**Hand-over note: open-top bird cage on a castored stand**

I've been to see a chain of pet shops. Their customers keep one small parrot, up to 0.3 kg, in a living room. They want a cage on a rolling stand whose top opens, so that the bird can sit out on it. They expect to take 15,000 a year, at a middle price.

What they asked for:

- Clear gaps of at most 13 mm between bars, and 20 mm round closed doors and the closed top.
- It rolls through an 800 mm doorway, stands no higher than 1,800 mm with the top open, and weighs at most 25 kg.
- It doesn't tip on a 10 degree slope with the top open and the perches loaded.
- One perch inside and one on the open top, each carrying 20 N at its middle.
- A level place, within 5 degrees, for the bird to land outside the cage.
- A main door with a clear way in of 180 x 400 mm. It shuts with a push of 30 N or less, and the bird can't open it.
- Three bowls of at least 200 ml, changed from outside without using the main door.
- Droppings are cleared away with the bird still inside. Everything is wiped or washed with water.
- No zinc on the cage itself. Birds chew the bars, and zinc poisons them.

It goes out in pieces, and the buyer puts it together at home with hand tools.

The maker is a wire and tube fabricator that also moulds plastics. Its benders can't take square tube round a radius under three tube widths, and its welded frames are coated whole, after welding.

The designer's answer:

**What loads it, and what limits it**

The bird weighs 3 N, so strength rarely decides anything. The worst loads are 20 N on each perch, the bird on the outer edge of the landing place, and the push that shuts the main door. The real limits are the gaps, the doorway, the mass and the slope.

I make the cage 660 wide and 530 deep. The stand's castors bring the width to 708 mm.

**Bars**

Wire of 2 mm at 13 mm pitch leaves 11 mm clear, which keeps 2 mm in hand for a bird that pries. The cage takes about 150 m of it, or 3.7 kg. Wire of 3 mm could go to 16 mm pitch at the brief's limit. That is still 120 m and 6.7 kg, and the whole product would pass 25 kg.

Thin wire needs tying, so flat cross wires, 3 x 2 mm, run across the uprights of the front, the rear and the main door at 110 mm steps. The level wires of the sides and the roof are tied by 4 x 2 mm ribs. The frames are 12 mm square tube with a 1 mm wall, in mild steel.

**Panels that the buyer can screw together**

A cage welded as one box would ship 0.27 m³ of air. I split it into a front, a rear and two sides that curve over the shoulders. Twelve M5 screws pass through the posts into weld nuts on the sides. The posts' holes are 6.5 mm, so the panels float into place. The tubes have no sleeves, so the screws are limited to 2 Nm.

In the front panel one bent tube forms both door posts and the arch above them. The tightest cage bend is 85 mm, seven widths. The stand's is 54 mm on 18 mm tube, three widths, which is as tight as the benders go.

**A top that stays open**

A single lid puts its whole weight on one side and gives a top perch only one support. Two halves face each other, so a perch can span them. Each half turns on two pivots at the foot of the arch and opens 60 degrees. Its centre of mass lies about 60 mm inside the pivots when shut and about 33 mm outside them when open, so it rests either way without a stay. Plates on the shoulder posts stop it. A hook ties the halves when they are shut.

The perches are 15 mm beech dowels with a slot in each end that grips a 3 mm wire. The slot is 2.95 mm and the coated wire 3.14 mm. A 1 mm saw cut runs on 15 mm from the slot's root. It moves the prongs' root from 7.5 to 22.5 mm behind the wire, so they spring instead of jamming. I estimate 21 to 25 N to slide each end on.

**Doors**

The main door is used daily with one hand, so it latches itself. A spring bolt stands 5 mm behind its strike and draws back 7 mm. The spring's rate is 70,000 x 0.5⁴ / (8 x 4³ x 16) = 0.53 N/mm, which gives 2.1 N at rest and 5.9 N drawn back. The bolt's 25 degree ramp rides over the strike. A hanging catch would need a second hand here.

The arched door above it is used less, so a hanging disc holds it by gravity alone. This door folds down to become the landing place, and two tabs stop it level against the cross rail. With the bird at its edge the pivots feel (4 N x 80 mm + 3 N x 213 mm) / 13.5 mm, about 71 N, so I allow 40 N each.

Nine identical shoulder screws carry the roof, both doors and the disc. The plain 6 mm shoulder turns in a tube, or in the disc, and nylon washers take the thrust.

Each bowl hangs in a ring on its own small side door. The door swings out with the bowl.

**Droppings**

A wire grille forms the cage floor, over two trays in a moulded tub. One full-width tray would be about 600 mm wide and 513 long, and would skew when pulled by a corner. Each half is 287 wide and 513 long with its front lip, so it runs straight. The trays leave under the tub's front wall while the grille stays in.

**How it is made**

Straight tubes are sawn, mitred where they form corners, and drilled in jigs. Bows are bent first and drilled afterwards, so the holes end up where they belong. Wires are cut from coil and resistance welded; frames are MIG welded, then powder coated with the threads plugged. Tabs, catches, feeder doors and latch sheet are stamped, each from one thickness. Bowls are deep drawn in stainless steel, and pivot screws cold headed. At this volume the tub and trays justify injection moulds, which ask for draft and even walls. Castors, tube inserts, nylon washers, nuts, ordinary screws and the latch knob are bought.

**Order of assembly**

The factory welds and coats the frames, then fits doors, latch and catches to their panels. The buyer bolts two stand frames between the stand's sides, screws in the castors and lowers in the tub. The cage panels are screwed together, with the lower perch between the two sides, and set on the tub's rim, inside its corner lips. Then come the roof halves on their pivots, the grille, trays, bowls and top perch.

**Check against the brief**

- Gaps: met, 11 mm between bars (limit 13) and under 10 mm round the closed doors and top (limit 20).
- Doorway: met, 708 mm wide, or 752 mm if the castors happen to point outward, for 800.
- Height and mass: met, 1,636 mm of 1,800 with the top open, and 22.5 kg of 25.
- Slope: met by estimate, 11.9 degrees with the top open and 20 N on both perches. It is tall for its base, so the legs stand 472 mm apart, where the hoops' 54 mm lower bends end. Rounder corners of 90 mm would look softer, but they would hold the legs 400 mm apart, and it would tip at 9.9 degrees. Each leg stands 36 mm further out than that, with the mass centre just under 1 m up: tan 9.9 + 36 / 1,000 = 0.211, which is 11.9 degrees. With every door open, grille and trays drawn out and the bird on the landing place, the same step takes 8.3 degrees to 10.3, which is too close to trust until a first cage has been tilted.
- Perches: met. The supporting wire spans 192 mm between ribs, so 10 N x 192 / 4 / 2.65 mm³ = 181 MPa, under 235. The longer dowel sees about 10 MPa, where beech bears roughly 100.
- Landing place: met as drawn. Play of 0.25 mm in its pivots, over the tabs' 13.5 mm, adds about 1 degree of the 5 allowed. The jigs must keep errors in holes and tabs under 0.9 mm.
- Main door: met. The way in is 457 mm high and about 216 mm wide at its narrowest, between the open door and the stop tab; 400 and 180 were asked.
- Closing push: to be tested against 30 N. I estimate 9 to 23 N, depending on friction. If the bolt runs very dry, the knob must be slid by hand. That would be a miss, and the guide would need a nylon liner.
- Bird-proof catches: to be tested. All are outside, but a beak reaches through 11 mm. Any that it opens must get a shield.
- Bowls: met. π x 42² x 46.5 mm is about 250 ml each, over the 200 asked, and they come out through their own doors.
- Cleaning with the bird inside: met for the trays. Washing the grille means taking the bird out. That misses the brief for droppings stuck to it: a flap must close the 16 mm slot it leaves, or the shops must agree to do without.
- Washing with water: not shown. The beech is bare and powder doesn't reach the tubes' bores, so soaked samples must show whether they need varnish and drain holes.
- Zinc: met. The cage is powder coated, chromed or stainless. Only the castor stems, at the floor, are zinc plated.
- Hand tools: met, with hex keys and a spanner.
- Tube bends and coating: met, three widths at the tightest, and every welded frame is coated whole.
- Price: not costed; parts, moulds and labour must be, before release.

All four castors are braked, because on free ones the cage would roll off on a ramp or at a child's tug. Two, set diagonally, would carry only half the weight: on 10 degrees their wheels would need a friction of 2 x tan 10 = 0.35, against 0.18 for four. Whether the hard nylon wheels grip on a ramp must still be tried; until then the cage is for a level floor. If they slip, they need rubber treads.

Some other weak spots stay open. The coated grille slides on coated steel and will scuff, so it needs plastic glides. Only a hand key reaches the landing door's pivot screws. The panels have no locating pins, so they are squared by hand. More than 2 Nm dents the tubes, and a hex key easily gives that, so they need sleeves at the screws. The roof hook's lock nut presses only on a wave washer. A perch slot may wear loose; the roof's own stops then still keep the wires from spreading, but the top perch could be turned off them until a clip holds each end.

design.py (build123d, millimetres) builds the pieces and their assembly, and ends with product, the parts list, where each made piece names the folder of its shop programs. Part 1 of 2:

FILE: design.py
"""Open-top bird cage on a castered stand: welded tube and wire panels on a moulded base."""
from math import asin, atan2, cos, degrees, hypot, radians, sin, sqrt, tan

from build123d import *


X, Y, Z = Vector(1, 0, 0), Vector(0, 1, 0), Vector(0, 0, 1)
SIDES = (1, -1)                                         # right, then left

# Stock
TUBE, STAND_TUBE, TUBE_CORNER = 12, 18, 1.5
WALL = {TUBE: 1, STAND_TUBE: 1.2}
HALF = TUBE / 2
WIRE, ROD, PITCH = 2, 4, 13
CROSS_W, RIB = 3, 4                                     # cross wires and ribs are flat wire, WIRE thick, for wide welds
CROSS_FOOT = 9                                          # a cross wire's ends are bent onto the tubes
LAP = HALF + WIRE / 2                                   # from a tube's middle to a wire that lies on it
REACH = HALF - 1                                        # a wire's end runs so far past the middle of its tube
FLAT_T, RUNNER_W = 3, 25
SCREW_D, SCREW_HOLE, CATCH_HOLE = 5, 5.5, 4.5           # the M5 screws go through plain tube, and are drawn up to 2 Nm
WIDE_HOLE = 6.5                                         # a pivot turns in it; a panel's or the stand's screw floats in it
PEG_HOLE = 4.3                                          # for a peg that is plug welded, or the roof hook's M4 screw
RIVET_NUT_D, RIVET_NUT_L, RIVET_NUT_FLANGE = 5.2, 9, 0.8    # M3 blind rivet nuts carry the latch; 5 across, they swell into the coated hole
NUT_W, NUT_H = 9, 4.2                                   # DIN 928 M5 weld nut
CAP_T = 1                                               # welded caps close the ends of the bows

# Pivots: a shoulder screw is tight in a weld nut, and its plain shoulder turns in the other tube
PIVOT_D, PIVOT_L, PIVOT_THREAD = 6, 16, 5.5
PIVOT_NECK, NECK_L = 3.7, 1.2                           # a relief lets the shoulder seat on the nut
PIVOT_HEAD_D, PIVOT_HEAD_H, PIVOT_KEY, SOCKET_DEEP = 10, 3, 3, 2
WASHER_D, WASHER_BORE, WASHER_T = 12, 6.4, 1.6          # a nylon washer takes the thrust
PIVOT_GAP = 7                                           # between the two tubes: nut, washer and end play

# Cage
WIDTH = 660
DEPTH = 530
POST_X, PANEL_Y = WIDTH / 2 - HALF, DEPTH / 2 - HALF
RIM_Z = 803                                             # the cage stands on the tub here
BOTTOM_Z, SILL_Z, HEADER_Z, CROSS_Z, SHOULDER_Z, ARCH_Z = 828, 845, 1314, 1331, 1420, 1431
SHOULDER_R, ARCH_R = 85, 144
BAY_X = ARCH_R + HALF                                   # the bays lie beside the arch
INNER_W, ARCH_W = WIDTH - 2 * TUBE, 2 * ARCH_R - TUBE
BAY_W = INNER_W / 2 - BAY_X
CROSS_WIRES, EDGE_WIRE, ARCH_WIRE_Z = (969, 1079, 1189), 9, 1413
PANEL_SCREWS = [(POST_X, 847), (POST_X, 1245), (13.5 * PITCH, SHOULDER_Z)]

# Doors
DOOR_GAP = 5
DOOR_X, LANDING_R = ARCH_R - TUBE - DOOR_GAP, ARCH_R - TUBE - PIVOT_GAP     # middle of the stiles, and of the landing door's bow
DOOR_Z0, DOOR_Z1 = SILL_Z + TUBE + NUT_H + WASHER_T, HEADER_Z - TUBE - PIVOT_GAP
DOOR_INNER, LANDING_INNER = 2 * DOOR_X - TUBE, 2 * LANDING_R - TUBE
HINGE_X = DOOR_X - 14
LANDING_Z, LANDING_TAB_X, LANDING_STOP_Z = 1349, 103, 1395
TAB_L, TAB_W, TAB_T, SHEET_CORNER = 26, 20, 3, 2
DISC_D, DISC_DROP, CATCH_T = 50, 19, 1.5

# Latch; x runs from the middle of the stile, z stands out of the door
LATCH_Z, LATCH_H, LATCH_T, LATCH_SCREW, LATCH_HOLE = 1078, 70, 1, 29, 3.6
LATCH_ADJUST = 3                                        # slots in the case, by which it is set to its strike
CASE_X0, CASE_X1, CASE_SPAN = -10, 13, 42
STRIKE_W, STRIKE_T, STRIKE_SPAN, STRIKE_PLAY = 11, 2, 38, 1
BOLT, BOLT_CORNER, BOLT_TIP, BOLT_TAIL, BOLT_PLAY = 12, 1, -16.5, 5, 0.4    # square bar
RAMP = 25                                               # to the door's way: so flat that the dry bolt gives when the door is pushed shut
KNOB_X, KNOB_NECK, KNOB_SLOT, KNOB_THREAD, STROKE = -2, 8, 8.4, 4, 7
SPRING_D, SPRING_WIRE, SPRING_COILS, SPRING_FREE = 4.5, 0.5, 16, 24
SPRING_BORE, SPRING_X, SPRING_DROP = 5, -7, 2.5         # the spring lies in the bolt, under the knob's thread
GUIDE_H, GUIDE_W, SEAT_X, SEAT_W, SEAT_H = 32, 21, 13, 8, 8                 # the bolt's channel, and its lug for the spring
CASE_DEEP, BOLT_Z, GUIDE_X, SPRING_L = LATCH_T + BOLT + BOLT_PLAY, LATCH_T + BOLT / 2, CASE_X0 + GUIDE_W / 2, SEAT_X - SPRING_X
SLOT_RUN = STROKE - KNOB_SLOT + KNOB_NECK               # the knob's neck meets the slot's ends

# Side panels
SIDE_Y, ROOF_Y, RIB_Y = PANEL_Y - TUBE - NUT_H, PANEL_Y - TUBE - PIVOT_GAP, 96
SIDE_Z0, SIDE_TOP_X = RIM_Z + FLAT_T + HALF, BAY_X + 1 + HALF
SIDE_WIRE_Z, SIDE_WIRES, SIDE_WIRE_Y = 826, 55, ROOF_Y + HALF
HATCH = range(16, 20)                                   # the side wires that end at a feeder opening
HATCH_Y = RIB_Y + RIB / 2

# Roof; angles rise from the foot of the arch
ROOF_OPEN, ROOF_FOOT, ROOF_PIVOT, PERCH_ANGLE = 60, -3.5, 3.5, 75           # the foot rail lies on the pivots' axis
RIDGE_X, ROOF_WIRES = HALF + 1, 13
ROOF_STOP_H, ROOF_STOP_REACH, ROOF_STOP_NOSE = 33, 24, 8                    # from a shoulder post to under the open roof's bow
HOOK_Y, HOOK_W, HOOK_L, HOOK_PLAY, PEG_L, WAVE_T = -190, 16, 30, 1.5, 20, 0.5

# Feeders
FEEDERS = [(1, 1), (-1, -1), (-1, 1)]                   # right rear, left front, left rear
FEEDER_X, FEEDER_Z, FEEDER_H, FEEDER_T, KNUCKLE_R = 335, 1078, 104, 1.2, 2.9
PIN_X, PIN_Y = FEEDER_X + FEEDER_T + KNUCKLE_R, SIDE_Y
FLANGE_L, FLANGE_START, FLANGE_Z = 134, 10, FEEDER_H / 2 + 2 * FEEDER_T     # top and bottom flanges close the hatch
CURL_R, FLANGE_TIP = KNUCKLE_R + FEEDER_T / 2, POST_X - HALF + WIRE - PIN_X
PIN_D, PIN_HEAD_D, PIN_HEAD_H, PEEN_D, PEEN_H = 5, 8, 2, 7, 1.5
SLEEVE_D, SLEEVE_WALL, SLEEVE_L = 8, 1.2, 18
LUG_L, LUG_T, LUG_HOLE, LUG_CORNER, LUG_PLAY = PIN_X - WIDTH / 2, 2, 5.6, 5, 1
PIN_GRIP = SLEEVE_L + FEEDER_H + LUG_PLAY + 2 * LUG_T
BRACKET_H, BRACKET_L, BRACKET_HOLE, DROP_Z, DROP_W, DROP_L, DROP_T, DROP_CORNER = 16, 22, 13, 1144, 14, 35, 2, 6
BRACKET_X, DROP_Y = FEEDER_X + FEEDER_T + 1, HATCH_Y + BRACKET_HOLE     # the catch hangs clear of the door
BOWL_X, BOWL_Y, BOWL_Z, BOWL_D, BOWL_H, BOWL_T, BOWL_HEEL, BEAD = 285, 172, 1079, 85, 47, 0.5, 8, 1.5
BEAD_R, BEAD_Z = BOWL_D / 2 + BEAD, -BEAD - BOWL_T      # the rim is rolled over, and stands on the ring
RING_R, RING_MOUTH = BEAD_R + BEAD + BOWL_T / 2, 37

# Perches
PERCH_D, PERCH_L, PERCH_Y, PERCH_ROW, TOP_PERCH_L = 15, 660, -33, 23, 418
PERCH_WIRE, PERCH_SLOT, PERCH_PLAY = 3, 2.95, 6         # the slot in each end springs over a thicker wire and grips it
PERCH_KERF, KERF_L = 1, 15                              # a saw cut runs on from the slot's root, so that the prongs give under a hand
PERCH_LAP = HALF + PERCH_WIRE / 2

# Grille
GRILLE_W, GRILLE_L, GRILLE_Y, GRILLE_RIB_Y = INNER_W - 3, DEPTH - TUBE, -HALF, 86
HANDLE_W, HANDLE_OUT = 116, 20

# Tub and trays; each step of the tub is (half width, half depth, top, bottom)
TUB_T, DRAFT, TUB_CORNER, SKIRT_H, LIP_H, LIP_L = 3, 1.5, 8, 11, 5, 30
SEAT_PLAY = 1.5                                         # round the cage, inside the corner lips
RIM_X, RIM_Y = WIDTH / 2 + SEAT_PLAY + TUB_T, DEPTH / 2 + SEAT_PLAY + TUB_T
FLOOR_Z, MOUTH_Z, MOUTH_Y = 665, 697, -215
MOUTH_DRAFT = 3                                         # the mould's halves shut on each other at the back of the mouth
TUB_STEPS = [(316.5, 257, RIM_Z, 751), (312.5, 257, RIM_Z, MOUTH_Z), (303.5, 249, MOUTH_Z, FLOOR_Z - TUB_T)]
RIM_RIBS, RIM_RIB_PITCH, RIM_RIB_T = 5, 88, 2
DIVIDER_W, DIVIDER_L, DIVIDER_H, DIVIDER_Y, TONGUE = 20, 206, 35, 113, 40
FOOT_L, FOOT_H = 70, 18
SPRUE_D = 7                                             # the sprue is cropped level with the feet
LEAD_L, LEAD_H, LEAD_W = 8, 2.2, 282                    # a ramp in the floor's edge leads each tray in
TRAY_X, TRAY_W, TRAY_Y0, TRAY_H, TRAY_T, TRAY_LIP, TRAY_HEEL = 155, 287, -253, 29, 2, 14, 4
TRAY_NOSE = 14                                          # its wide rear corners find the mouth
TRAY_Y1 = TUB_STEPS[2][1] - TUB_T - (MOUTH_Z + TUB_T - FLOOR_Z - TRAY_H) * tan(radians(DRAFT))
TRAY_Y = (TRAY_Y0 + TRAY_Y1) / 2                        # the tray's middle, where its gate is
RELIEF_W, RELIEF_H = 12, 0.75                           # the vestige of each tray's gate runs free in a groove of the tub's floor
RELIEF_L = TRAY_Y + RELIEF_W - MOUTH_Y

# Stand
STAND_X, STAND_Y, HOOP_R, HOOP_Z0 = 327, 294, 54, 187
HOOP_Z1 = RIM_Z - SKIRT_H - STAND_TUBE / 2
FRAME_W, FRAME_H, FRAME_Z, FRAME_BOLT = 2 * STAND_X - STAND_TUBE, 374, 475, 150
LEG_Y, LEG_Z, FOOT_RAIL_Z = 236, 72, 103                # the legs stand where the hoop's lower bends end
TUB_PEG_Y, TUB_PEG_L = RIM_RIBS // 2 * RIM_RIB_PITCH - 4.5, 25      # pegs stand inside the rim's end ribs, so the tub can't slide
LEG_L = HOOP_Z0 - STAND_TUBE / 2 - LEG_Z
WHEEL_D, CASTOR_W, TRAIL, INSERT_H, COLLAR_H = 50, 54, 20, 6, 4
STEM_D, STEM_L = 8, 15                                  # M8 x 1.25 castor stem
STEM_Z = LEG_Z - INSERT_H


# ---- Places worked out from the sizes

def on_arch(radius, angle):
    return radius * cos(radians(angle)), ARCH_Z + radius * sin(radians(angle))


def at(x, y, z, axis=Z, across=None):
    """The place that lays a piece's z along axis, and its x along across."""
    return Plane((x, y, z), x_dir=across, z_dir=axis).location


def rows(groups, shift, rail_z, centre_x, centre_z, radius):
    """Upright wires from a rail to a curved tube. Neighbours share a length: (their x, foot, length)."""
    found, foot = [], rail_z - REACH
    for group in groups:
        xs = [(k + shift) * PITCH for k in group]
        top = centre_z + sqrt((radius + REACH) ** 2 - (xs[-1] - centre_x) ** 2)
        found.append((sorted({s * x for x in xs for s in SIDES}), foot, int(top - foot)))
    return found


SHOULDER = (POST_X - SHOULDER_R, SHOULDER_Z - SHOULDER_R, SHOULDER_R)
FRONT_ROWS = rows([range(12, 21), [21], [22], [23], [24]], 0, BOTTOM_Z, *SHOULDER)
REAR_ROWS = (rows([range(3), [3, 4], [5], [6], [7], [8], [9], [10]], 0, RIM_Z + HALF, 0, ARCH_Z, ARCH_R)
             + rows([range(11, 21), [21], [22], [23], [24]], 0, RIM_Z + HALF, *SHOULDER))
LANDING_ROWS = rows([range(3), [3, 4], [5], [6], [7], [8]], 0.5, LANDING_Z, 0, ARCH_Z, LANDING_R)
DOOR_WIRE_X = sorted(x for row in LANDING_ROWS for x in row[0])
GRILLE_WIRE_X = [k * PITCH for k in range(-23, 24)]
ROOF_ANGLES = [PERCH_ANGLE + (1 - k) * degrees(PITCH / (ARCH_R - LAP)) for k in range(ROOF_WIRES + 1) if k != 1]

PIVOT_X, PIVOT_Z = on_arch(ARCH_R, ROOF_PIVOT)
CROWN_Z = ARCH_Z + ARCH_R
RIDGE_Z = CROWN_Z - WIRE                                # the ribs end on the flat of the ridge rails
REST_Z = ARCH_Z + sqrt((ARCH_R - HALF) ** 2 - (TAB_W / 2) ** 2)
RAISED = Pos(PIVOT_X, 0, PIVOT_Z) * Rot(0, ROOF_OPEN, 0) * Pos(-PIVOT_X, 0, -PIVOT_Z)


def raised(radius, angle):
    """Where a point of the right roof half lies when it is open."""
    x, z = on_arch(radius, angle)
    return (RAISED * Pos(x, 0, z)).position


TOP_WIRE, BOW_CENTRE, ROOF_STOP_Z = raised(ARCH_R - PERCH_LAP, PERCH_ANGLE), raised(0, 0), SHOULDER_Z + HALF
ROOF_STOP_X = BOW_CENTRE.X + sqrt(BAY_X ** 2 - (BOW_CENTRE.Z - ROOF_STOP_Z - ROOF_STOP_H) ** 2) + TAB_T / 2
PERCH_SPAN, TOP_PERCH_SPAN = (2 * (x - PERCH_WIRE / 2 - PERCH_PLAY) for x in (POST_X - PERCH_LAP, TOP_WIRE.X))

# Drilled holes: (middle, direction, diameter)
POST_HOLES, SIDE_HOLES = ([((x, 0, z), Y, d) for x, z in PANEL_SCREWS] for d in (WIDE_HOLE, SCREW_HOLE))
REAR_ARCH_HOLES = [((s * PIVOT_X, 0, PIVOT_Z), Y, WIDE_HOLE) for s in SIDES]
FRONT_ARCH_HOLES = (REAR_ARCH_HOLES + [((0, 0, CROWN_Z), Y, WIDE_HOLE)]
                    + [((s * ARCH_R, 0, LANDING_Z), -s * X, WIDE_HOLE) for s in SIDES]
                    + [((-ARCH_R, 0, LATCH_Z + s * LATCH_SCREW), Y, RIVET_NUT_D) for s in SIDES])
LANDING_HOLES = [((s * LANDING_R, 0, LANDING_Z), -s * X, SCREW_HOLE) for s in SIDES]
DOOR_HOLES, HINGE_HOLES = ([((0, 0, HINGE_X), X, d)] for d in (WIDE_HOLE, SCREW_HOLE))
LATCH_HOLES = [((0, 0, LATCH_Z - (DOOR_Z0 + DOOR_Z1) / 2 + s * LATCH_SCREW), -Y, RIVET_NUT_D) for s in SIDES]
ROOF_HOLES = [((PIVOT_X, 0, PIVOT_Z), Y, SCREW_HOLE)]
RIDGE_HOLES = [((0, 0, HOOK_Y), X, PEG_HOLE)]
HOOP_HOLES = [((STAND_Y, 0, FRAME_Z + s * FRAME_BOLT), Y, WIDE_HOLE) for s in SIDES] + [((TUB_PEG_Y, 0, HOOP_Z1), -Z, PEG_HOLE)]
FRAME_HOLES = [((0, 0, s * FRAME_BOLT), X, SCREW_HOLE) for s in SIDES]


# ---- Stock shapes

def square_tube(size):
    with BuildSketch() as section:
        RectangleRounded(size, size, TUBE_CORNER)
        RectangleRounded(size - 2 * WALL[size], size - 2 * WALL[size], TUBE_CORNER - WALL[size], mode=Mode.SUBTRACT)
    return section.sketch


def drill(holes, size):
    """Holes through a tube; a rivet nut's hole goes through the near wall only."""
    for middle, direction, d in holes:
        with Locations(at(*middle, direction)):
            Cylinder(d / 2, size + 2, align=(Align.CENTER, Align.CENTER, Align.MAX if d == RIVET_NUT_D else Align.CENTER), mode=Mode.SUBTRACT)


def sawn_tube(length, size=TUBE, mitred=False, holes=()):
    """Along z; a mitred tube has its long side at +x."""
    section = square_tube(size)
    with BuildPart() as tube:
        extrude(section, length / 2, both=True)
        for s in SIDES if mitred else ():
            split(bisect_by=Plane((0, 0, s * (length - size) / 2), z_dir=(-1, 0, s)), keep=Keep.BOTTOM)
        drill(holes, size)
    return tube.part


def cut_wire(length, d=WIRE):
    with BuildPart() as wire:
        Cylinder(d / 2, length)
    return wire.part


def flat_bar(length, width, t):
    with BuildPart() as bar:
        Box(width, t, length)
    return bar.part


def ring(outside, bore, length):
    with BuildPart() as sleeve:
        with BuildSketch():
            Circle(outside / 2)
            Circle(bore / 2, mode=Mode.SUBTRACT)
        extrude(amount=length)
    return sleeve.part


def line(points, radius):
    """A centre line in the x-z plane, with one radius at all its corners."""
    with BuildLine(Plane.XZ) as path:
        FilletPolyline(*points, radius=radius)
    return path.wire()


def swept(path, section, holes=(), size=TUBE):
    with BuildPart() as piece:
        sweep(Plane(path @ 0, x_dir=Y, z_dir=path % 0) * section, path)
        drill(holes, size)
    return piece.part


def folded(path, width, t):
    """A strip folded along a centre line, with the corners of its ends rounded."""
    strip = swept(path, Rectangle(width, t))
    with BuildPart() as piece:
        add(strip)
        fillet(piece.edges().filter_by(GeomType.LINE).filter_by(lambda e: abs(e.length - t) < 1e-4), SHEET_CORNER)
    return piece.part


# ---- Centre lines of the bent pieces; z is the height above the floor for frames and ribs

def shoulder_line(foot, end_x, inward=0):
    x, z = POST_X - inward, SHOULDER_Z - inward
    return line([(x, foot), (x, z), (end_x, z)], SHOULDER_R - inward)


def arch_line(foot, radius):
    with BuildLine(Plane.XZ) as path:
        Line((radius, foot), (radius, ARCH_Z))
        CenterArc((0, ARCH_Z), radius, 0, 180)
        Line((-radius, ARCH_Z), (-radius, foot))
    return path.wire()


def roof_line(radius, start, end_x):
    with BuildLine(Plane.XZ) as path:
        CenterArc((0, ARCH_Z), radius, start, 90 - degrees(asin(end_x / radius)) - start)
    return path.wire()


def ring_line():
    neck = 1.5 * ROD
    x, z = (RING_R + neck) * cos(radians(RING_MOUTH)), (RING_R + neck) * sin(radians(RING_MOUTH)) - neck
    with BuildLine(Plane.XZ) as path:
        Line((FEEDER_X - BOWL_X, z), (x, z))
        CenterArc((x, z + neck), neck, 270, RING_MOUTH - 90)
        CenterArc((0, 0), RING_R, RING_MOUTH, 360 - 2 * RING_MOUTH)
        CenterArc((x, -z - neck), neck, 180 - RING_MOUTH, RING_MOUTH - 90)
        Line((x, -z), (FEEDER_X - BOWL_X, -z))
    return path.wire()


def feeder_line():
    """About the hinge pin: a flange that shuts on the side rib, the door, and the knuckle."""
    r, reach = CURL_R, RIB_Y - PIN_Y
    with BuildLine(Plane.XZ) as path:
        FilletPolyline((FLANGE_TIP, reach), (-r, reach), (-r, 0), radius=1.5 * FEEDER_T)
        CenterArc((0, 0), r, 180, -270)
        Line((0, -r), (-r / 2, -r))
    return path.wire()


def hat_line(span, deep, t, length=LATCH_H):
    ends, side, low, high = length / 2, (span + t) / 2, t / 2, deep + t / 2
    return line([(-ends, low), (-side, low), (-side, high), (side, high), (side, low), (ends, low)], t / 2 + 1)


def cross_line(span):
    """A flat wire between two tubes, with a foot on each."""
    x = (span - WIRE) / 2
    return line([(-x, CROSS_FOOT), (-x, 0), (x, 0), (x, CROSS_FOOT)], 1.5 * WIRE)


RIB_INWARD = HALF - WIRE / 2
POST_LINE = shoulder_line(RIM_Z, BAY_X)
SIDE_LINE = shoulder_line(RIM_Z + FLAT_T, SIDE_TOP_X - HALF + CAP_T)
SIDE_RIB_LINE = shoulder_line(SIDE_Z0 + HALF, SIDE_TOP_X + HALF, RIB_INWARD)
SIDE_MESH_LINE = shoulder_line(SIDE_WIRE_Z, SIDE_TOP_X, LAP)
FRONT_ARCH_LINE, REAR_ARCH_LINE = arch_line(BOTTOM_Z + HALF, ARCH_R), arch_line(CROSS_Z + HALF, ARCH_R)
LANDING_LINE = arch_line(LANDING_Z - HALF + CAP_T, LANDING_R)
ROOF_LINE = roof_line(ARCH_R, ROOF_FOOT, RIDGE_X - HALF + CAP_T)
ROOF_RIB_LINE = roof_line(ARCH_R - RIB_INWARD, ROOF_PIVOT + degrees(asin(HALF / (ARCH_R - HALF))), RIDGE_X + HALF + 0.1)
HOOP_LINE = line([(0, HOOP_Z0), (STAND_Y, HOOP_Z0), (STAND_Y, HOOP_Z1), (0, HOOP_Z1)], HOOP_R)
HANDLE_LINE = line([(-HANDLE_W / 2, 0), (-HANDLE_W / 2, HANDLE_OUT), (HANDLE_W / 2, HANDLE_OUT), (HANDLE_W / 2, 0)], 1.5 * ROD)
BAY_CROSS_LINE, DOOR_CROSS_LINE, LANDING_CROSS_LINE = map(cross_line, (BAY_W, DOOR_INNER, LANDING_INNER))
REAR_CROSS_LINE, ARCH_CROSS_LINE, GRILLE_RIB_LINE = map(cross_line, (INNER_W, ARCH_W, GRILLE_W - 2 * TUBE))
RING_LINE, FEEDER_LINE = ring_line(), feeder_line()
FLANGE_LINE = line([(-CURL_R, 0), (-CURL_R, FLANGE_Z), (FLANGE_TIP, FLANGE_Z)], 1.5 * FEEDER_T)
BRACKET_LINE = line([(POST_X - HALF - BRACKET_X, DROP_T / 2), (-DROP_T / 2, DROP_T / 2), (-DROP_T / 2, BRACKET_L)], 1.5 * DROP_T)
CASE_LINE, STRIKE_LINE = hat_line(CASE_SPAN, CASE_DEEP, LATCH_T), hat_line(STRIKE_SPAN, LATCH_T + BOLT + STRIKE_PLAY, STRIKE_T)
GUIDE_LINE = hat_line(BOLT + BOLT_PLAY, BOLT + BOLT_PLAY, LATCH_T, GUIDE_H)
SEAT_RUN, SEAT_Z = SEAT_X + LATCH_T / 2 - GUIDE_X, CASE_DEEP - LATCH_T / 2
SEAT_LINE = line([(0, SEAT_Z), (SEAT_RUN, SEAT_Z), (SEAT_RUN, SEAT_Z - SEAT_H)], 1.5 * LATCH_T)

ROOF_STOP_CORNERS = [(0, -HALF), (ROOF_STOP_H, -HALF), (ROOF_STOP_H, ROOF_STOP_REACH), (ROOF_STOP_H - ROOF_STOP_NOSE, ROOF_STOP_REACH), (0, HALF)]


# ---- Tubes and flat bars

def make_shoulder_post(): return swept(POST_LINE, square_tube(TUBE), POST_HOLES)
def make_front_arch(): return swept(FRONT_ARCH_LINE, square_tube(TUBE), FRONT_ARCH_HOLES)
def make_rear_arch(): return swept(REAR_ARCH_LINE, square_tube(TUBE), REAR_ARCH_HOLES)

def make_landing_bow(): return swept(LANDING_LINE, square_tube(TUBE), LANDING_HOLES)
def make_side_bow(): return swept(SIDE_LINE, square_tube(TUBE), SIDE_HOLES)
def make_roof_bow(): return swept(ROOF_LINE, square_tube(TUBE), ROOF_HOLES)
def make_stand_bow(): return swept(HOOP_LINE, square_tube(STAND_TUBE), HOOP_HOLES, STAND_TUBE)
def make_long_rail(): return sawn_tube(INNER_W)
def make_bay_rail(): return sawn_tube(BAY_W)
def make_centre_rail(): return sawn_tube(ARCH_W)
def make_hinge_rail(): return sawn_tube(ARCH_W, holes=HINGE_HOLES)
def make_door_rail(): return sawn_tube(2 * DOOR_X + TUBE, mitred=True, holes=DOOR_HOLES)
def make_hinge_stile(): return sawn_tube(DOOR_Z1 - DOOR_Z0 + TUBE, mitred=True)
def make_latch_stile(): return sawn_tube(DOOR_Z1 - DOOR_Z0 + TUBE, mitred=True, holes=LATCH_HOLES)
def make_landing_rail(): return sawn_tube(LANDING_INNER)
def make_side_rail(): return sawn_tube(2 * SIDE_Y - TUBE)
def make_roof_rail(): return sawn_tube(2 * ROOF_Y - TUBE)
def make_ridge_rail(): return sawn_tube(2 * ROOF_Y - TUBE, holes=RIDGE_HOLES)
def make_grille_end(): return sawn_tube(GRILLE_W, mitred=True)
def make_grille_side(): return sawn_tube(GRILLE_L, mitred=True)
def make_frame_rail(): return sawn_tube(FRAME_W, STAND_TUBE, mitred=True)
def make_frame_stile(): return sawn_tube(FRAME_H, STAND_TUBE, mitred=True, holes=FRAME_HOLES)
def make_leg(): return sawn_tube(LEG_L, STAND_TUBE)
def make_foot_rail(): return sawn_tube(2 * LEG_Y - STAND_TUBE, STAND_TUBE)
def make_sill_strip(): return flat_bar(INNER_W, TUBE, FLAT_T)
def make_runner(): return flat_bar(2 * SIDE_Y + TUBE, RUNNER_W, FLAT_T)
def make_pin_sleeve(): return ring(SLEEVE_D, SLEEVE_D - 2 * SLEEVE_WALL, SLEEVE_L)


# ---- Wires

def make_front_wire(row): return cut_wire(FRONT_ROWS[row][2])
def make_rear_wire(row): return cut_wire(REAR_ROWS[row][2])
def make_landing_wire(row): return cut_wire(LANDING_ROWS[row][2])
def make_door_wire(): return cut_wire(int(DOOR_Z1 - DOOR_Z0 + 2 * REACH))
def make_bay_cross_wire(): return swept(BAY_CROSS_LINE, Rectangle(CROSS_W, WIRE))
def make_door_cross_wire(): return swept(DOOR_CROSS_LINE, Rectangle(CROSS_W, WIRE))
def make_landing_cross_wire(): return swept(LANDING_CROSS_LINE, Rectangle(CROSS_W, WIRE))
def make_door_edge_wire(): return flat_bar(DOOR_INNER, CROSS_W, WIRE)
def make_rear_cross_wire(): return swept(REAR_CROSS_LINE, Rectangle(CROSS_W, WIRE))
def make_arch_cross_wire(): return swept(ARCH_CROSS_LINE, Rectangle(CROSS_W, WIRE))
def make_level_wire(): return cut_wire(2 * SIDE_WIRE_Y)
def make_perch_wire(): return cut_wire(2 * SIDE_WIRE_Y, PERCH_WIRE)
def make_long_hatch_wire(): return cut_wire(SIDE_WIRE_Y + HATCH_Y)
def make_short_hatch_wire(): return cut_wire(2 * HATCH_Y)
def make_grille_wire(): return cut_wire(GRILLE_L - TUBE + 2 * REACH)
def make_grille_rib(): return swept(GRILLE_RIB_LINE, Rectangle(RIB, WIRE))
def make_roof_peg(): return cut_wire(PEG_L, ROD)
def make_tub_peg(): return cut_wire(TUB_PEG_L, ROD)
def make_side_rib(): return swept(SIDE_RIB_LINE, Rectangle(RIB, WIRE))
def make_roof_rib(): return swept(ROOF_RIB_LINE, Rectangle(RIB, WIRE))
def make_bowl_ring(): return swept(RING_LINE, Circle(ROD / 2))
def make_latch_spring(): return ring(SPRING_D, SPRING_D - 2 * SPRING_WIRE, SPRING_L)
def make_grille_handle(): return swept(HANDLE_LINE, Circle(ROD / 2))


# ---- Pins and bolt

def make_hinge_pin(tail_d=PEEN_D, tail_h=PEEN_H):
    """Its head bears at z = 0; its tail is peened under the lower lug."""
    with BuildPart() as pin:
        Cylinder(PIN_HEAD_D / 2, PIN_HEAD_H, align=(Align.CENTER, Align.CENTER, Align.MIN))
        Cylinder(PIN_D / 2, PIN_GRIP, align=(Align.CENTER, Align.CENTER, Align.MAX))
        with Locations((0, 0, -PIN_GRIP)):
            Cylinder(tail_d / 2, tail_h, align=(Align.CENTER, Align.CENTER, Align.MAX))
    return pin.part


def make_pivot_screw():
    """A button head, which bears at z = 0, a plain shoulder, and an M5 x 0.8 end with a neck."""
    steps = [(PIVOT_D, PIVOT_L), (PIVOT_NECK, NECK_L), (SCREW_D, PIVOT_THREAD - NECK_L)]
    with BuildPart() as screw:
        Cylinder(PIVOT_HEAD_D / 2, PIVOT_HEAD_H, align=(Align.CENTER, Align.CENTER, Align.MIN))
        fillet(screw.edges().sort_by(Axis.Z)[-1], PIVOT_HEAD_H - 0.5)
        for d, length in steps:
            with BuildSketch(screw.faces().sort_by(Axis.Z)[0]):
                Circle(d / 2)
            extrude(amount=length)
        with BuildSketch(Plane.XY.offset(PIVOT_HEAD_H)):
            RegularPolygon(PIVOT_KEY / 2, 6, major_radius=False)
        extrude(amount=-SOCKET_DEEP, mode=Mode.SUBTRACT)
    return screw.part


def make_latch_bolt():
    """Square bar along x, with a ramp on the side toward the cage, a bore for the spring and a thread for the knob."""
    with BuildPart() as bolt:
        with BuildSketch(Plane.YZ.offset(BOLT_TIP)):
            RectangleRounded(BOLT, BOLT, BOLT_CORNER)
        extrude(amount=BOLT_TAIL - BOLT_TIP)
        split(bisect_by=Plane((BOLT_TIP, 0, BOLT / 2), z_dir=(1, 0, tan(radians(RAMP)))))
        with Locations(at(SPRING_X, 0, -SPRING_DROP, -X)):
            Cylinder(SPRING_BORE / 2, SPRING_L, align=(Align.CENTER, Align.CENTER, Align.MAX), mode=Mode.SUBTRACT)
            Cone(SPRING_BORE / 2, 0, 0.3 * SPRING_BORE, align=(Align.CENTER, Align.CENTER, Align.MIN), mode=Mode.SUBTRACT)
        with Locations((KNOB_X, 0, BOLT / 2)):
            Hole(KNOB_THREAD / 2, BOLT / 2 + SPRING_DROP)
    return bolt.part


# ---- Stampings

def tab(length, width, t, corner):
    with BuildPart() as plate:
        with BuildSketch():
            RectangleRounded(length, width, corner)
        extrude(amount=t)
    return plate.part


def make_stop_tab(): return tab(TAB_L, TAB_W, TAB_T, SHEET_CORNER)
def make_tube_cap(): return tab(TUBE, TUBE, CAP_T, TUBE_CORNER)


def make_roof_stop():
    """x runs up from the shoulder post, y into the cage."""
    with BuildPart() as stop:
        with BuildSketch() as outline:
            Polygon(*ROOF_STOP_CORNERS, align=None)
            fillet(outline.vertices(), SHEET_CORNER)
        extrude(amount=TAB_T / 2, both=True)
    return stop.part


def make_hinge_lug():
    with BuildPart() as lug:
        with BuildSketch() as outline:
            with Locations((-LUG_L, 0)):
                Rectangle(LUG_L + HALF, TUBE, align=(Align.MIN, Align.CENTER))
            fillet(outline.vertices().group_by(Axis.X)[-1], LUG_CORNER)
            fillet(outline.vertices().group_by(Axis.X)[0], LUG_T / 2)
            Circle(LUG_HOLE / 2, mode=Mode.SUBTRACT)
        extrude(amount=LUG_T)
    return lug.part


def make_disc_catch():
    with BuildPart() as disc:
        with BuildSketch():
            with Locations((0, -DISC_DROP)):
                Circle(DISC_D / 2)
            Circle(WIDE_HOLE / 2, mode=Mode.SUBTRACT)
        extrude(amount=CATCH_T)
    return disc.part


def make_drop_catch():
    with BuildPart() as catch:
        with BuildSketch():
            with Locations(((DROP_L - DROP_W) / 2, 0)):
                RectangleRounded(DROP_L, DROP_W, DROP_CORNER)
            Circle(CATCH_HOLE / 2, mode=Mode.SUBTRACT)
        extrude(amount=DROP_T)
    return catch.part


def make_roof_hook():
    """Its curved notch swings over the peg on the other roof half."""
    with BuildPart() as hook:
        with BuildSketch() as outline:
            with Locations((RIDGE_X, 0)):
                RectangleRounded(HOOK_L, HOOK_W, SHEET_CORNER)
            SlotArc(Edge.make_circle(2 * RIDGE_X, start_angle=-60, end_angle=0), ROD + 2 * HOOK_PLAY, mode=Mode.SUBTRACT)
            fillet(outline.vertices().group_by(Axis.Y)[0].sort_by(Axis.X)[1:3], CATCH_T / 2)
            Circle(CATCH_HOLE / 2, mode=Mode.SUBTRACT)
        extrude(amount=CATCH_T)
    return hook.part


def make_feeder_door():
    """y runs up the door, z along the cage's side."""
    leaf, flange = swept(FEEDER_LINE, Rectangle(FEEDER_H, FEEDER_T)), folded(FLANGE_LINE, FLANGE_L, FEEDER_T)
    with BuildPart() as door:
        add(leaf)
        with Locations(*[at(0, 0, -FLANGE_START - FLANGE_L / 2, s * Y, X) for s in SIDES]):
            add(flange)
    return door.part


def make_catch_bracket():
    angle = folded(BRACKET_LINE, BRACKET_H, DROP_T)
    with BuildPart() as bracket:
        add(angle)
        with Locations(at(0, 0, BRACKET_HOLE, X)):
            Hole(CATCH_HOLE / 2, 2 * DROP_T)
    return bracket.part


def make_latch_guide():
    """A channel for the bolt, spot welded by its flanges inside the case; the spring bears on its lug."""
    channel, seat = folded(GUIDE_LINE, GUIDE_W, LATCH_T), folded(SEAT_LINE, SEAT_W, LATCH_T)
    with BuildPart() as guide:
        add(channel)
        add(seat, rotation=(0, 0, 90))
    return guide.part


def make_latch_case():
    """x runs up the door and y across it."""
    hat, middle = folded(CASE_LINE, CASE_X1 - CASE_X0, LATCH_T), (CASE_X0 + CASE_X1) / 2
    with BuildPart() as case:
        add(hat)
        with BuildSketch():
            with Locations((0, KNOB_X + STROKE / 2 - middle)):
                SlotCenterToCenter(SLOT_RUN, KNOB_SLOT, rotation=90)
            with Locations(*[(s * LATCH_SCREW, -middle) for s in SIDES]):
                SlotCenterToCenter(LATCH_ADJUST, LATCH_HOLE, rotation=90)
        extrude(amount=2 * CASE_DEEP, mode=Mode.SUBTRACT)
    return case.part


def make_latch_strike():
    hat = folded(STRIKE_LINE, STRIKE_W, STRIKE_T)
    with BuildPart() as strike:
        add(hat)
        with GridLocations(2 * LATCH_SCREW, 0, 2, 1):
            Hole(LATCH_HOLE / 2)
    return strike.part


def bowl_line(inset):
    """The outside of the bowl, or its inside, from the axis over the rolled rim."""
    r, bottom = BOWL_D / 2 - inset, inset - BOWL_H
    with BuildLine() as path:
        FilletPolyline((0, bottom), (r, bottom), (r, BEAD_Z), radius=BOWL_HEEL - inset)
        CenterArc((BEAD_R, BEAD_Z), BEAD + inset, 180, -180)
    return path.wire()


def make_bowl():
    outside, inside, edge = bowl_line(0), bowl_line(BOWL_T), Vector(0, -BOWL_T)
    with BuildPart() as bowl:
        with BuildSketch(Plane.XZ):
            with BuildLine():
                add([outside, inside])
                Line(outside @ 0, inside @ 0)
                Polyline(outside @ 1, outside @ 1 + edge, inside @ 1 + edge, inside @ 1)
            make_face()
        revolve(axis=Axis.Z)
    return bowl.part


# ---- Mouldings and perches

def drafted(width, depth, corner, start, end, x=0, y=0, heel=0, draft=DRAFT):
    """A block that narrows by the draft from the height start to the height end, where heel rounds it."""
    with BuildPart() as block:
        with BuildSketch(Plane.XY.offset(start)):
            with Locations((x, y)):
                RectangleRounded(width, depth, corner) if corner else Rectangle(width, depth)
        extrude(amount=end - start, taper=draft)
        if heel:
            fillet(block.edges().group_by(Axis.Z)[0 if end < start else -1], heel)
    return block.part


def tub_room():
    """The inside of the tub, with the trays' ramps and gate reliefs, round the two dividers; the front one runs on as a tongue over the gap between the trays."""
    steps = [drafted(2 * (x - TUB_T), 2 * (y - TUB_T), TUB_CORNER - TUB_T, min(top + TUB_T, RIM_Z), bottom + TUB_T, heel=1)
             for x, y, top, bottom in TUB_STEPS]
    dividers = [drafted(DIVIDER_W, DIVIDER_L + more, 6.5, FLOOR_Z, FLOOR_Z + DIVIDER_H, y=t * (DIVIDER_Y + more / 2), heel=4.5)
                for t, more in zip(SIDES, (0, TONGUE))]
    reliefs = [drafted(RELIEF_W, RELIEF_L, 3, FLOOR_Z, FLOOR_Z - RELIEF_H, s * TRAY_X, MOUTH_Y + RELIEF_L / 2) for s in SIDES]
    with BuildPart() as room:
        with BuildSketch(Plane.YZ.offset(TRAY_X)):
            with Locations((MOUTH_Y, FLOOR_Z)):
                Polygon((-LEAD_L / 4, 0), (-LEAD_L / 4, -1.25 * LEAD_H), (LEAD_L, 0), align=None)
        extrude(amount=LEAD_W / 2, both=True)
        mirror(about=Plane.YZ)
        add(steps + reliefs)
        add(dividers, mode=Mode.SUBTRACT)
    return room.part


def tub_rim():
    """The rim as a block, with a lip round each corner of the cage."""
    block = drafted(2 * RIM_X, 2 * RIM_Y, 3, RIM_Z - SKIRT_H, RIM_Z + LIP_H)
    seats = [drafted(w, d, 0, RIM_Z + LIP_H, RIM_Z) for w, d in
             [(WIDTH + 2 * SEAT_PLAY, DEPTH + 2 * SEAT_PLAY), (INNER_W + 4 * SEAT_PLAY, DEPTH + LIP_L), (WIDTH + LIP_L, DEPTH - 2 * LIP_L)]]
    with BuildPart() as rim:
        add(block)
        add(seats, mode=Mode.SUBTRACT)
    return rim.part


def tub_mouth():
    """What is left open for the trays, under the front wall."""
    return drafted(WIDTH, DEPTH, 0, FLOOR_Z - TUB_T - 1, MOUTH_Z, y=MOUTH_Y - DEPTH / 2, draft=MOUTH_DRAFT)


def make_tub():
    skirt_z, (low_x, _, _, under) = RIM_Z - SKIRT_H, TUB_STEPS[2]
    rim, room, mouth = tub_rim(), tub_room(), tub_mouth()
    groove = drafted(2 * (RIM_X - TUB_T), 2 * (RIM_Y - TUB_T), 1, skirt_z, RIM_Z - TUB_T)
    steps = [drafted(2 * x, 2 * y, TUB_CORNER, top, bottom, heel=TUB_T + 1) for x, y, top, bottom in TUB_STEPS]
    ribs = [drafted(2 * RIM_X - TUB_T, RIM_RIB_T, 0, RIM_Z - TUB_T, skirt_z, y=(k - RIM_RIBS // 2) * RIM_RIB_PITCH) for k in range(RIM_RIBS)]
    hollows = [drafted(DIVIDER_W - 2 * TUB_T, DIVIDER_L - 2 * TUB_T, 3.5, under, under + DIVIDER_H, y=t * DIVIDER_Y, heel=1.5) for t in SIDES]
    foot, sprue = tub_foot(), tub_sprue(FOOT_H)
    with BuildPart() as tub:
        add(rim)
        add(groove, mode=Mode.SUBTRACT)
        add(steps + ribs)
        add([room, mouth, *hollows], mode=Mode.SUBTRACT)
        add(sprue)
        with Locations(*[Pos(s * (low_x - 4), t * (MOUTH_Y + TUB_T), under) * Rot(0, 0, 90 - 90 * s) for s in SIDES for t in SIDES]):
            add(foot)
    return tub.part

def tub_sprue(length):
    with BuildPart() as sprue:
        with BuildSketch(Plane.XY.offset(FLOOR_Z - TUB_T)):
            Circle(SPRUE_D / 2)
        extrude(amount=-length, taper=DRAFT)
    return sprue.part


def tub_foot():
    """A rib under each corner of the floor, sloped at its inner end."""
    rib = drafted(FOOT_L, TUB_T, 0, 0, -FOOT_H, x=-FOOT_L / 2)
    with BuildPart() as foot:
        add(rib)
        split(bisect_by=Plane((-FOOT_L, 0, -2), z_dir=(1, 0, 2)))
    return foot.part


def tray_body(inset):
    with BuildPart() as body:
        with BuildSketch(Plane.XY.offset(TRAY_H)) as outline:
            with Locations((0, TRAY_Y)):
                Rectangle(TRAY_W - 2 * inset, TRAY_Y1 - TRAY_Y0 - 2 * inset)
            fillet(outline.vertices().group_by(Axis.Y)[0], TUB_CORNER - inset)
            fillet(outline.vertices().group_by(Axis.Y)[-1], TRAY_NOSE - inset)
        extrude(amount=inset - TRAY_H, taper=DRAFT)
        fillet(body.edges().group_by(Axis.Z)[0], TRAY_HEEL - inset)
    return body.part

def make_tray():
    """A shallow pan with a lip at the front to pull it by."""
    outside, inside = tray_body(0), tray_body(TRAY_T)
    lip = drafted(TRAY_W, 2 * TRAY_LIP, TUB_CORNER, TRAY_H, TRAY_H - TRAY_T, y=TRAY_Y0)
    with BuildPart() as tray:
        add([outside, lip])
        add(inside, mode=Mode.SUBTRACT)
    return tray.part


def slotted_dowel(length, span):
    with BuildPart() as perch:
        Cylinder(PERCH_D / 2, length, rotation=(0, 90, 0))
        with GridLocations(length, 0, 2, 1):
            Box(length - span, PERCH_D, PERCH_SLOT, mode=Mode.SUBTRACT)
            Box(length - span + 2 * KERF_L, PERCH_D, PERCH_KERF, mode=Mode.SUBTRACT)
    return perch.part


def make_perch(): return slotted_dowel(PERCH_L, PERCH_SPAN)
def make_top_perch(): return slotted_dowel(TOP_PERCH_L, TOP_PERCH_SPAN)


# ---- Bought parts

def turned(profile):
    """A round part from its (radius, z) outline."""
    with BuildPart() as part:
        with BuildSketch(Plane.XZ):
            Polygon(*profile, align=None)
        revolve(axis=Axis.Z)
    return part.part


def make_screw(d, length):
    """ISO 7380 button head."""
    head_d, head_h, key = 1.9 * d, 0.55 * d, d / 2 + 0.5
    with BuildPart() as screw:
        with BuildSketch(Plane.XZ):
            with BuildLine():
                Polyline((0.2 * head_d, head_h), (0, head_h), (0, -length), (d / 2, -length), (d / 2, 0), (head_d / 2, 0), (head_d / 2, 0.4))
                SagittaArc((0.2 * head_d, head_h), (head_d / 2, 0.4), 0.06 * d)
            make_face()
        revolve(axis=Axis.Z)
        with BuildSketch(Plane.XY.offset(head_h)):
            RegularPolygon(key / 2, 6, major_radius=False)
        extrude(amount=-0.6 * head_h, mode=Mode.SUBTRACT)
    return screw.part


def make_nut(d, corners, flats, height, collar=0):
    with BuildPart() as nut:
        with BuildSketch():
            RegularPolygon(flats / 2, corners, major_radius=False, rotation=180 / corners)
        extrude(amount=height)
        Cylinder(flats / 2 - 0.5, height + collar, align=(Align.CENTER, Align.CENTER, Align.MIN))
        Hole(d / 2)
    return nut.part


def make_rivet_nut():
    """The bulge that it sets behind the wall is left off"""
    r = RIVET_NUT_D / 2
    return turned([(1.5, -RIVET_NUT_L), (r, -RIVET_NUT_L), (r, 0), (4, 0), (4, RIVET_NUT_FLANGE), (1.5, RIVET_NUT_FLANGE)])


def make_latch_knob():
    shank, neck = KNOB_THREAD / 2, KNOB_NECK / 2
    return turned([(0, -5), (shank, -5), (shank, 0), (neck, 0), (neck, 6), (7.5, 6), (8, 6.5), (8, 9), (7.5, 9.5), (0, 9.5)])


def make_tube_insert():
    # Its shank has fins, 0.6 over the tube's bore, that fold as it is driven in; drawn as folded
    bore = STAND_TUBE - 2 * WALL[STAND_TUBE]
    with BuildPart() as insert:
        with BuildSketch():
            RectangleRounded(STAND_TUBE, STAND_TUBE, TUBE_CORNER)
        extrude(amount=-INSERT_H, taper=12)
        with BuildSketch():
            RectangleRounded(bore, bore, TUBE_CORNER)
        extrude(amount=20)
        Hole(STEM_D / 2)
    return insert.part


def make_castor_stem():
    with BuildPart() as stem:
        with BuildSketch():
            RegularPolygon(6.5, 6, major_radius=False)
        extrude(amount=-COLLAR_H)
        with Locations((0, 0, STEM_L)):
            Cylinder(STEM_D / 2, STEM_L + COLLAR_H + 20, align=(Align.CENTER, Align.CENTER, Align.MAX))
    return stem.part


def make_castor_hood():
    """About the axle, which lies along x; the stem stands at +y."""
    r, top, wheels = WHEEL_D / 2, STEM_Z - COLLAR_H - WHEEL_D / 2, make_castor_wheels(0.2)
    with BuildPart() as hood:
        Cylinder(r + 4, CASTOR_W - 4, rotation=(0, 90, 0))
        fillet(hood.edges().filter_by(GeomType.CIRCLE), 11)
        split(bisect_by=Plane.XY.offset(-12))
        with Locations((0, TRAIL, top)):
            Cone(19, 8, 18, align=(Align.CENTER, Align.CENTER, Align.MAX))
            Cylinder(8, top + 12, align=(Align.CENTER, Align.CENTER, Align.MAX))
            Hole(STEM_D / 2 + 0.1, 21)
        with Locations((0, 5 - r - 4, 20)):             # the brake's pedal, drawn as one with the hood
            Box(20, 10, 3)
        add(wheels, rotation=(0, 90, 0), mode=Mode.SUBTRACT)
    return hood.part


def make_castor_wheels(room=0):
    # The two wheels turn singly on their axle; drawn as one
    r, w, web, axle = WHEEL_D / 2 + 3 * room, CASTOR_W / 2 + room, 7 - room, 3 + room
    half = [(0, w), (r - 12, w), (r - 4, w - 3), (r - 1, w - 6), (r, w - 10), (r, web), (axle, web)]
    return turned(half + [(x, -z) for x, z in reversed(half)])


if __name__ == "__main__":
    def upright(make, table, row, y):
        xs, foot, length = table[row]
        wire = make(row)
        return [Pos(x, y, foot + length / 2) * wire for x in xs]

    def copies(piece, places):
        return [place * piece for place in places]

    def side_wire_at(k, y=0):
        point = SIDE_MESH_LINE.position_at(k * PITCH, position_mode=PositionMode.LENGTH)
        return at(point.X, y, point.Z, Y)

    def roof_at(radius, angle, y=0, axis=Y):
        x, z = on_arch(radius, angle)
        return at(x, y, z, axis, Vector(cos(radians(angle)), 0, sin(radians(angle))))

    def end_of(path, end):
        return at(*(path @ end), (path % end) * (1 if end else -1), Y)

    HAND = {1: Rot(0, 0, 0), -1: Rot(0, 0, 180)}        # turns what is drawn for the right to the left
    ROOF = {s: HAND[s] * RAISED for s in SIDES}
    FRONT, FACE, BACK = -PANEL_Y, -DEPTH / 2, -DEPTH / 2 + TUBE
    DOOR_Z, DOOR_ENDS = (DOOR_Z0 + DOOR_Z1) / 2, [(DOOR_Z0, -1), (DOOR_Z1, 1)]
    LATCH = at(-DOOR_X, FACE - RIVET_NUT_FLANGE, LATCH_Z, -Y, X)
    HOOK = ROOF[-1] * Pos(RIDGE_X, -HOOK_Y, RIDGE_Z + HALF)
    CORNERS = [(s * STAND_X, t * LEG_Y) for s in SIDES for t in SIDES]
    BOLTS = [(s, t * STAND_Y, FRAME_Z + u * FRAME_BOLT) for t in SIDES for s in SIDES for u in SIDES]
    WHOLE = [k for k in range(SIDE_WIRES) if k not in (*HATCH, PERCH_ROW)]
    PERCH_Z = SIDE_WIRE_Z + PERCH_ROW * PITCH
    SLEEVE_Z, TOP_LUG_Z = FEEDER_Z - FEEDER_H / 2 - SLEEVE_L, FEEDER_Z + FEEDER_H / 2 + LUG_PLAY
    LATCH_FIXINGS = [LATCH * Pos(x, s * LATCH_SCREW, 0) for x in (0, DOOR_X - ARCH_R) for s in SIDES]
    PANEL_FIXINGS = [at(s * x, t * FACE, z, -t * Y) for t in SIDES for s in SIDES for x, z in PANEL_SCREWS]
    PIVOTS = ([ROOF[s] * roof_at(ARCH_R, ROOF_PIVOT, t * (ROOF_Y + HALF), t * Y) for s in SIDES for t in SIDES]     # where their nuts stand
              + [at(s * (LANDING_R + HALF), FRONT, LANDING_Z, s * X, Z) for s in SIDES]
              + [at(HINGE_X, FRONT, z + s * HALF, s * Z, X) for z, s in [(SILL_Z, 1), (HEADER_Z, -1)]] + [at(0, BACK + NUT_H, CROWN_Z, -Y, X)])
    SIDE_BOWS = [HAND[s] * Pos(0, s * t * SIDE_Y, 0) for s in SIDES for t in SIDES]
    ROOF_BOWS = [ROOF[s] * Pos(0, t * ROOF_Y, 0) for s in SIDES for t in SIDES]
    CATCHES = [at(s * BRACKET_X, t * DROP_Y, DROP_Z, s * X, -Z) for s, t in FEEDERS]
    SPRING_ENDS = [LATCH * at(x, 0, BOLT_Z - SPRING_DROP, X) for x in (SPRING_X, SEAT_X)]
    wave_washer, lock_nut, tube_cap = ring(9, 4.3, WAVE_T), make_nut(4, 6, 7, 3.2, 1.8), make_tube_cap()
    stop_tab, weld_nut = make_stop_tab(), make_nut(SCREW_D, 4, NUT_W, NUT_H)
    level_wire, perch_wire = make_level_wire(), make_perch_wire()

    assembly = Compound(children=[
        # front and rear panels
        *copies(make_shoulder_post(), [Pos(0, y, 0) * HAND[s] for y in (FRONT, PANEL_Y) for s in SIDES]),  # Shoulder post
        Pos(0, FRONT, 0) * make_front_arch(),  # Front arch-1
        Pos(0, PANEL_Y, 0) * make_rear_arch(),  # Rear arch-1
        *copies(make_long_rail(), [at(0, y, z, X, Z) for y, z in [(FRONT, BOTTOM_Z), (PANEL_Y, RIM_Z + HALF), (PANEL_Y, CROSS_Z)]]),  # Long rail
        *copies(make_bay_rail(), [at(s * (BAY_X + BAY_W / 2), FRONT, CROSS_Z, X, Z) for s in SIDES]),  # Bay rail
        at(0, FRONT, CROSS_Z, X, Z) * make_centre_rail(),  # Centre rail-1
        *copies(make_hinge_rail(), [at(0, FRONT, z, X, Z) for z in (SILL_Z, HEADER_Z)]),  # Hinge rail
        at(0, FRONT, RIM_Z + FLAT_T / 2, X, Y) * make_sill_strip(),  # Sill strip-1
        *upright(make_front_wire, FRONT_ROWS, 0, FRONT + LAP),  # Front wire A
        *upright(make_front_wire, FRONT_ROWS, 1, FRONT + LAP),  # Front wire B
        *upright(make_front_wire, FRONT_ROWS, 2, FRONT + LAP),  # Front wire C
        *upright(make_front_wire, FRONT_ROWS, 3, FRONT + LAP),  # Front wire D
        *upright(make_front_wire, FRONT_ROWS, 4, FRONT + LAP),  # Front wire E
        *copies(make_bay_cross_wire(), [at(s * (BAY_X + BAY_W / 2), BACK - WIRE / 2, z, -Y, X) for s in SIDES for z in CROSS_WIRES]),  # Bay cross wire
        *upright(make_rear_wire, REAR_ROWS, 0, PANEL_Y + LAP),  # Rear wire A
        *upright(make_rear_wire, REAR_ROWS, 1, PANEL_Y + LAP),  # Rear wire B
        *upright(make_rear_wire, REAR_ROWS, 2, PANEL_Y + LAP),  # Rear wire C
        *upright(make_rear_wire, REAR_ROWS, 3, PANEL_Y + LAP),  # Rear wire D
        *upright(make_rear_wire, REAR_ROWS, 4, PANEL_Y + LAP),  # Rear wire E
        *upright(make_rear_wire, REAR_ROWS, 5, PANEL_Y + LAP),  # Rear wire F
        *upright(make_rear_wire, REAR_ROWS, 6, PANEL_Y + LAP),  # Rear wire G
        *upright(make_rear_wire, REAR_ROWS, 7, PANEL_Y + LAP),  # Rear wire H
        *upright(make_rear_wire, REAR_ROWS, 8, PANEL_Y + LAP),  # Rear wire I
        *upright(make_rear_wire, REAR_ROWS, 9, PANEL_Y + LAP),  # Rear wire J
        *upright(make_rear_wire, REAR_ROWS, 10, PANEL_Y + LAP),  # Rear wire K
        *upright(make_rear_wire, REAR_ROWS, 11, PANEL_Y + LAP),  # Rear wire L
        *upright(make_rear_wire, REAR_ROWS, 12, PANEL_Y + LAP),  # Rear wire M
        *copies(make_rear_cross_wire(), [at(0, (DEPTH - WIRE) / 2, z, -Y, X) for z in (*CROSS_WIRES, CROSS_Z - EDGE_WIRE)]),  # Rear cross wire
        at(0, (DEPTH - WIRE) / 2, ARCH_WIRE_Z, -Y, X) * make_arch_cross_wire(),  # Arch cross wire-1
        # main door and latch
        *copies(make_door_rail(), [at(0, FRONT, z, X, s * Z) for z, s in DOOR_ENDS]),  # Door rail
        at(DOOR_X, FRONT, DOOR_Z, Z, X) * make_hinge_stile(),  # Hinge stile-1
        at(-DOOR_X, FRONT, DOOR_Z, Z, -X) * make_latch_stile(),  # Latch stile-1
        *copies(make_door_wire(), [Pos(x, FRONT + LAP, DOOR_Z) for x in DOOR_WIRE_X]),  # Door wire
        *copies(make_door_cross_wire(), [at(0, BACK - WIRE / 2, z, -Y, X) for z in CROSS_WIRES]),  # Door cross wire
        *copies(make_door_edge_wire(), [at(0, FRONT + LAP + WIRE, z - s * EDGE_WIRE, X, Z) for z, s in DOOR_ENDS]),  # Door edge wire
        LATCH * at((CASE_X0 + CASE_X1) / 2, 0, 0, Z, -Y) * make_latch_case(),  # Latch case-1
        LATCH * at(GUIDE_X, 0, CASE_DEEP, -Z, Y) * make_latch_guide(),  # Latch guide-1
        LATCH * Pos(0, 0, BOLT_Z) * make_latch_bolt(),  # Latch bolt-1
        SPRING_ENDS[0] * make_latch_spring(),  # Latch spring-1
        LATCH * Pos(KNOB_X, 0, BOLT_Z + BOLT / 2) * make_latch_knob(),  # Latch knob-1
        at(-ARCH_R, FACE - RIVET_NUT_FLANGE, LATCH_Z, -Y, Z) * make_latch_strike(),  # Latch strike-1
        *copies(make_rivet_nut(), [place * Pos(0, 0, -RIVET_NUT_FLANGE) for place in LATCH_FIXINGS]),  # Rivet nut
        *copies(make_screw(3, 12), [place * Pos(0, 0, t) for place, t in zip(LATCH_FIXINGS, 2 * [LATCH_T] + 2 * [STRIKE_T])]),  # Latch screw
        # landing door
        Pos(0, FRONT, 0) * make_landing_bow(),  # Landing bow-1
        at(0, FRONT, LANDING_Z, X, Z) * make_landing_rail(),  # Landing rail-1
        *upright(make_landing_wire, LANDING_ROWS, 0, FRONT + LAP),  # Landing wire A
        *upright(make_landing_wire, LANDING_ROWS, 1, FRONT + LAP),  # Landing wire B
        *upright(make_landing_wire, LANDING_ROWS, 2, FRONT + LAP),  # Landing wire C
        *upright(make_landing_wire, LANDING_ROWS, 3, FRONT + LAP),  # Landing wire D
        *upright(make_landing_wire, LANDING_ROWS, 4, FRONT + LAP),  # Landing wire E
        *upright(make_landing_wire, LANDING_ROWS, 5, FRONT + LAP),  # Landing wire F
        at(0, BACK - WIRE / 2, ARCH_WIRE_Z, -Y, X) * make_landing_cross_wire(),  # Landing cross wire-1
        at(0, FACE - (PIVOT_L - TUBE + WASHER_T - CATCH_T) / 2, CROWN_Z, -Y, X) * make_disc_catch(),  # Disc catch-1
        # side panels
        *copies(make_side_bow(), SIDE_BOWS),  # Side bow
        *copies(make_side_rail(), [at(s * x, 0, z, Y, Z) for s in SIDES for x, z in [(POST_X, SIDE_Z0), (SIDE_TOP_X, SHOULDER_Z)]]),  # Side rail
        *copies(make_runner(), [at(s * (WIDTH - RUNNER_W) / 2, 0, RIM_Z + FLAT_T / 2, Y, X) for s in SIDES]),  # Runner
        *copies(make_side_rib(), [HAND[s] * Pos(0, s * t * RIB_Y, 0) for s in SIDES for t in SIDES]),  # Side rib
        *copies(level_wire, [HAND[s] * side_wire_at(k) for s in SIDES for k in WHOLE]),  # Level wire
        *copies(perch_wire, [at(s * (POST_X - PERCH_LAP), 0, PERCH_Z, Y) for s in SIDES]),  # Perch wire
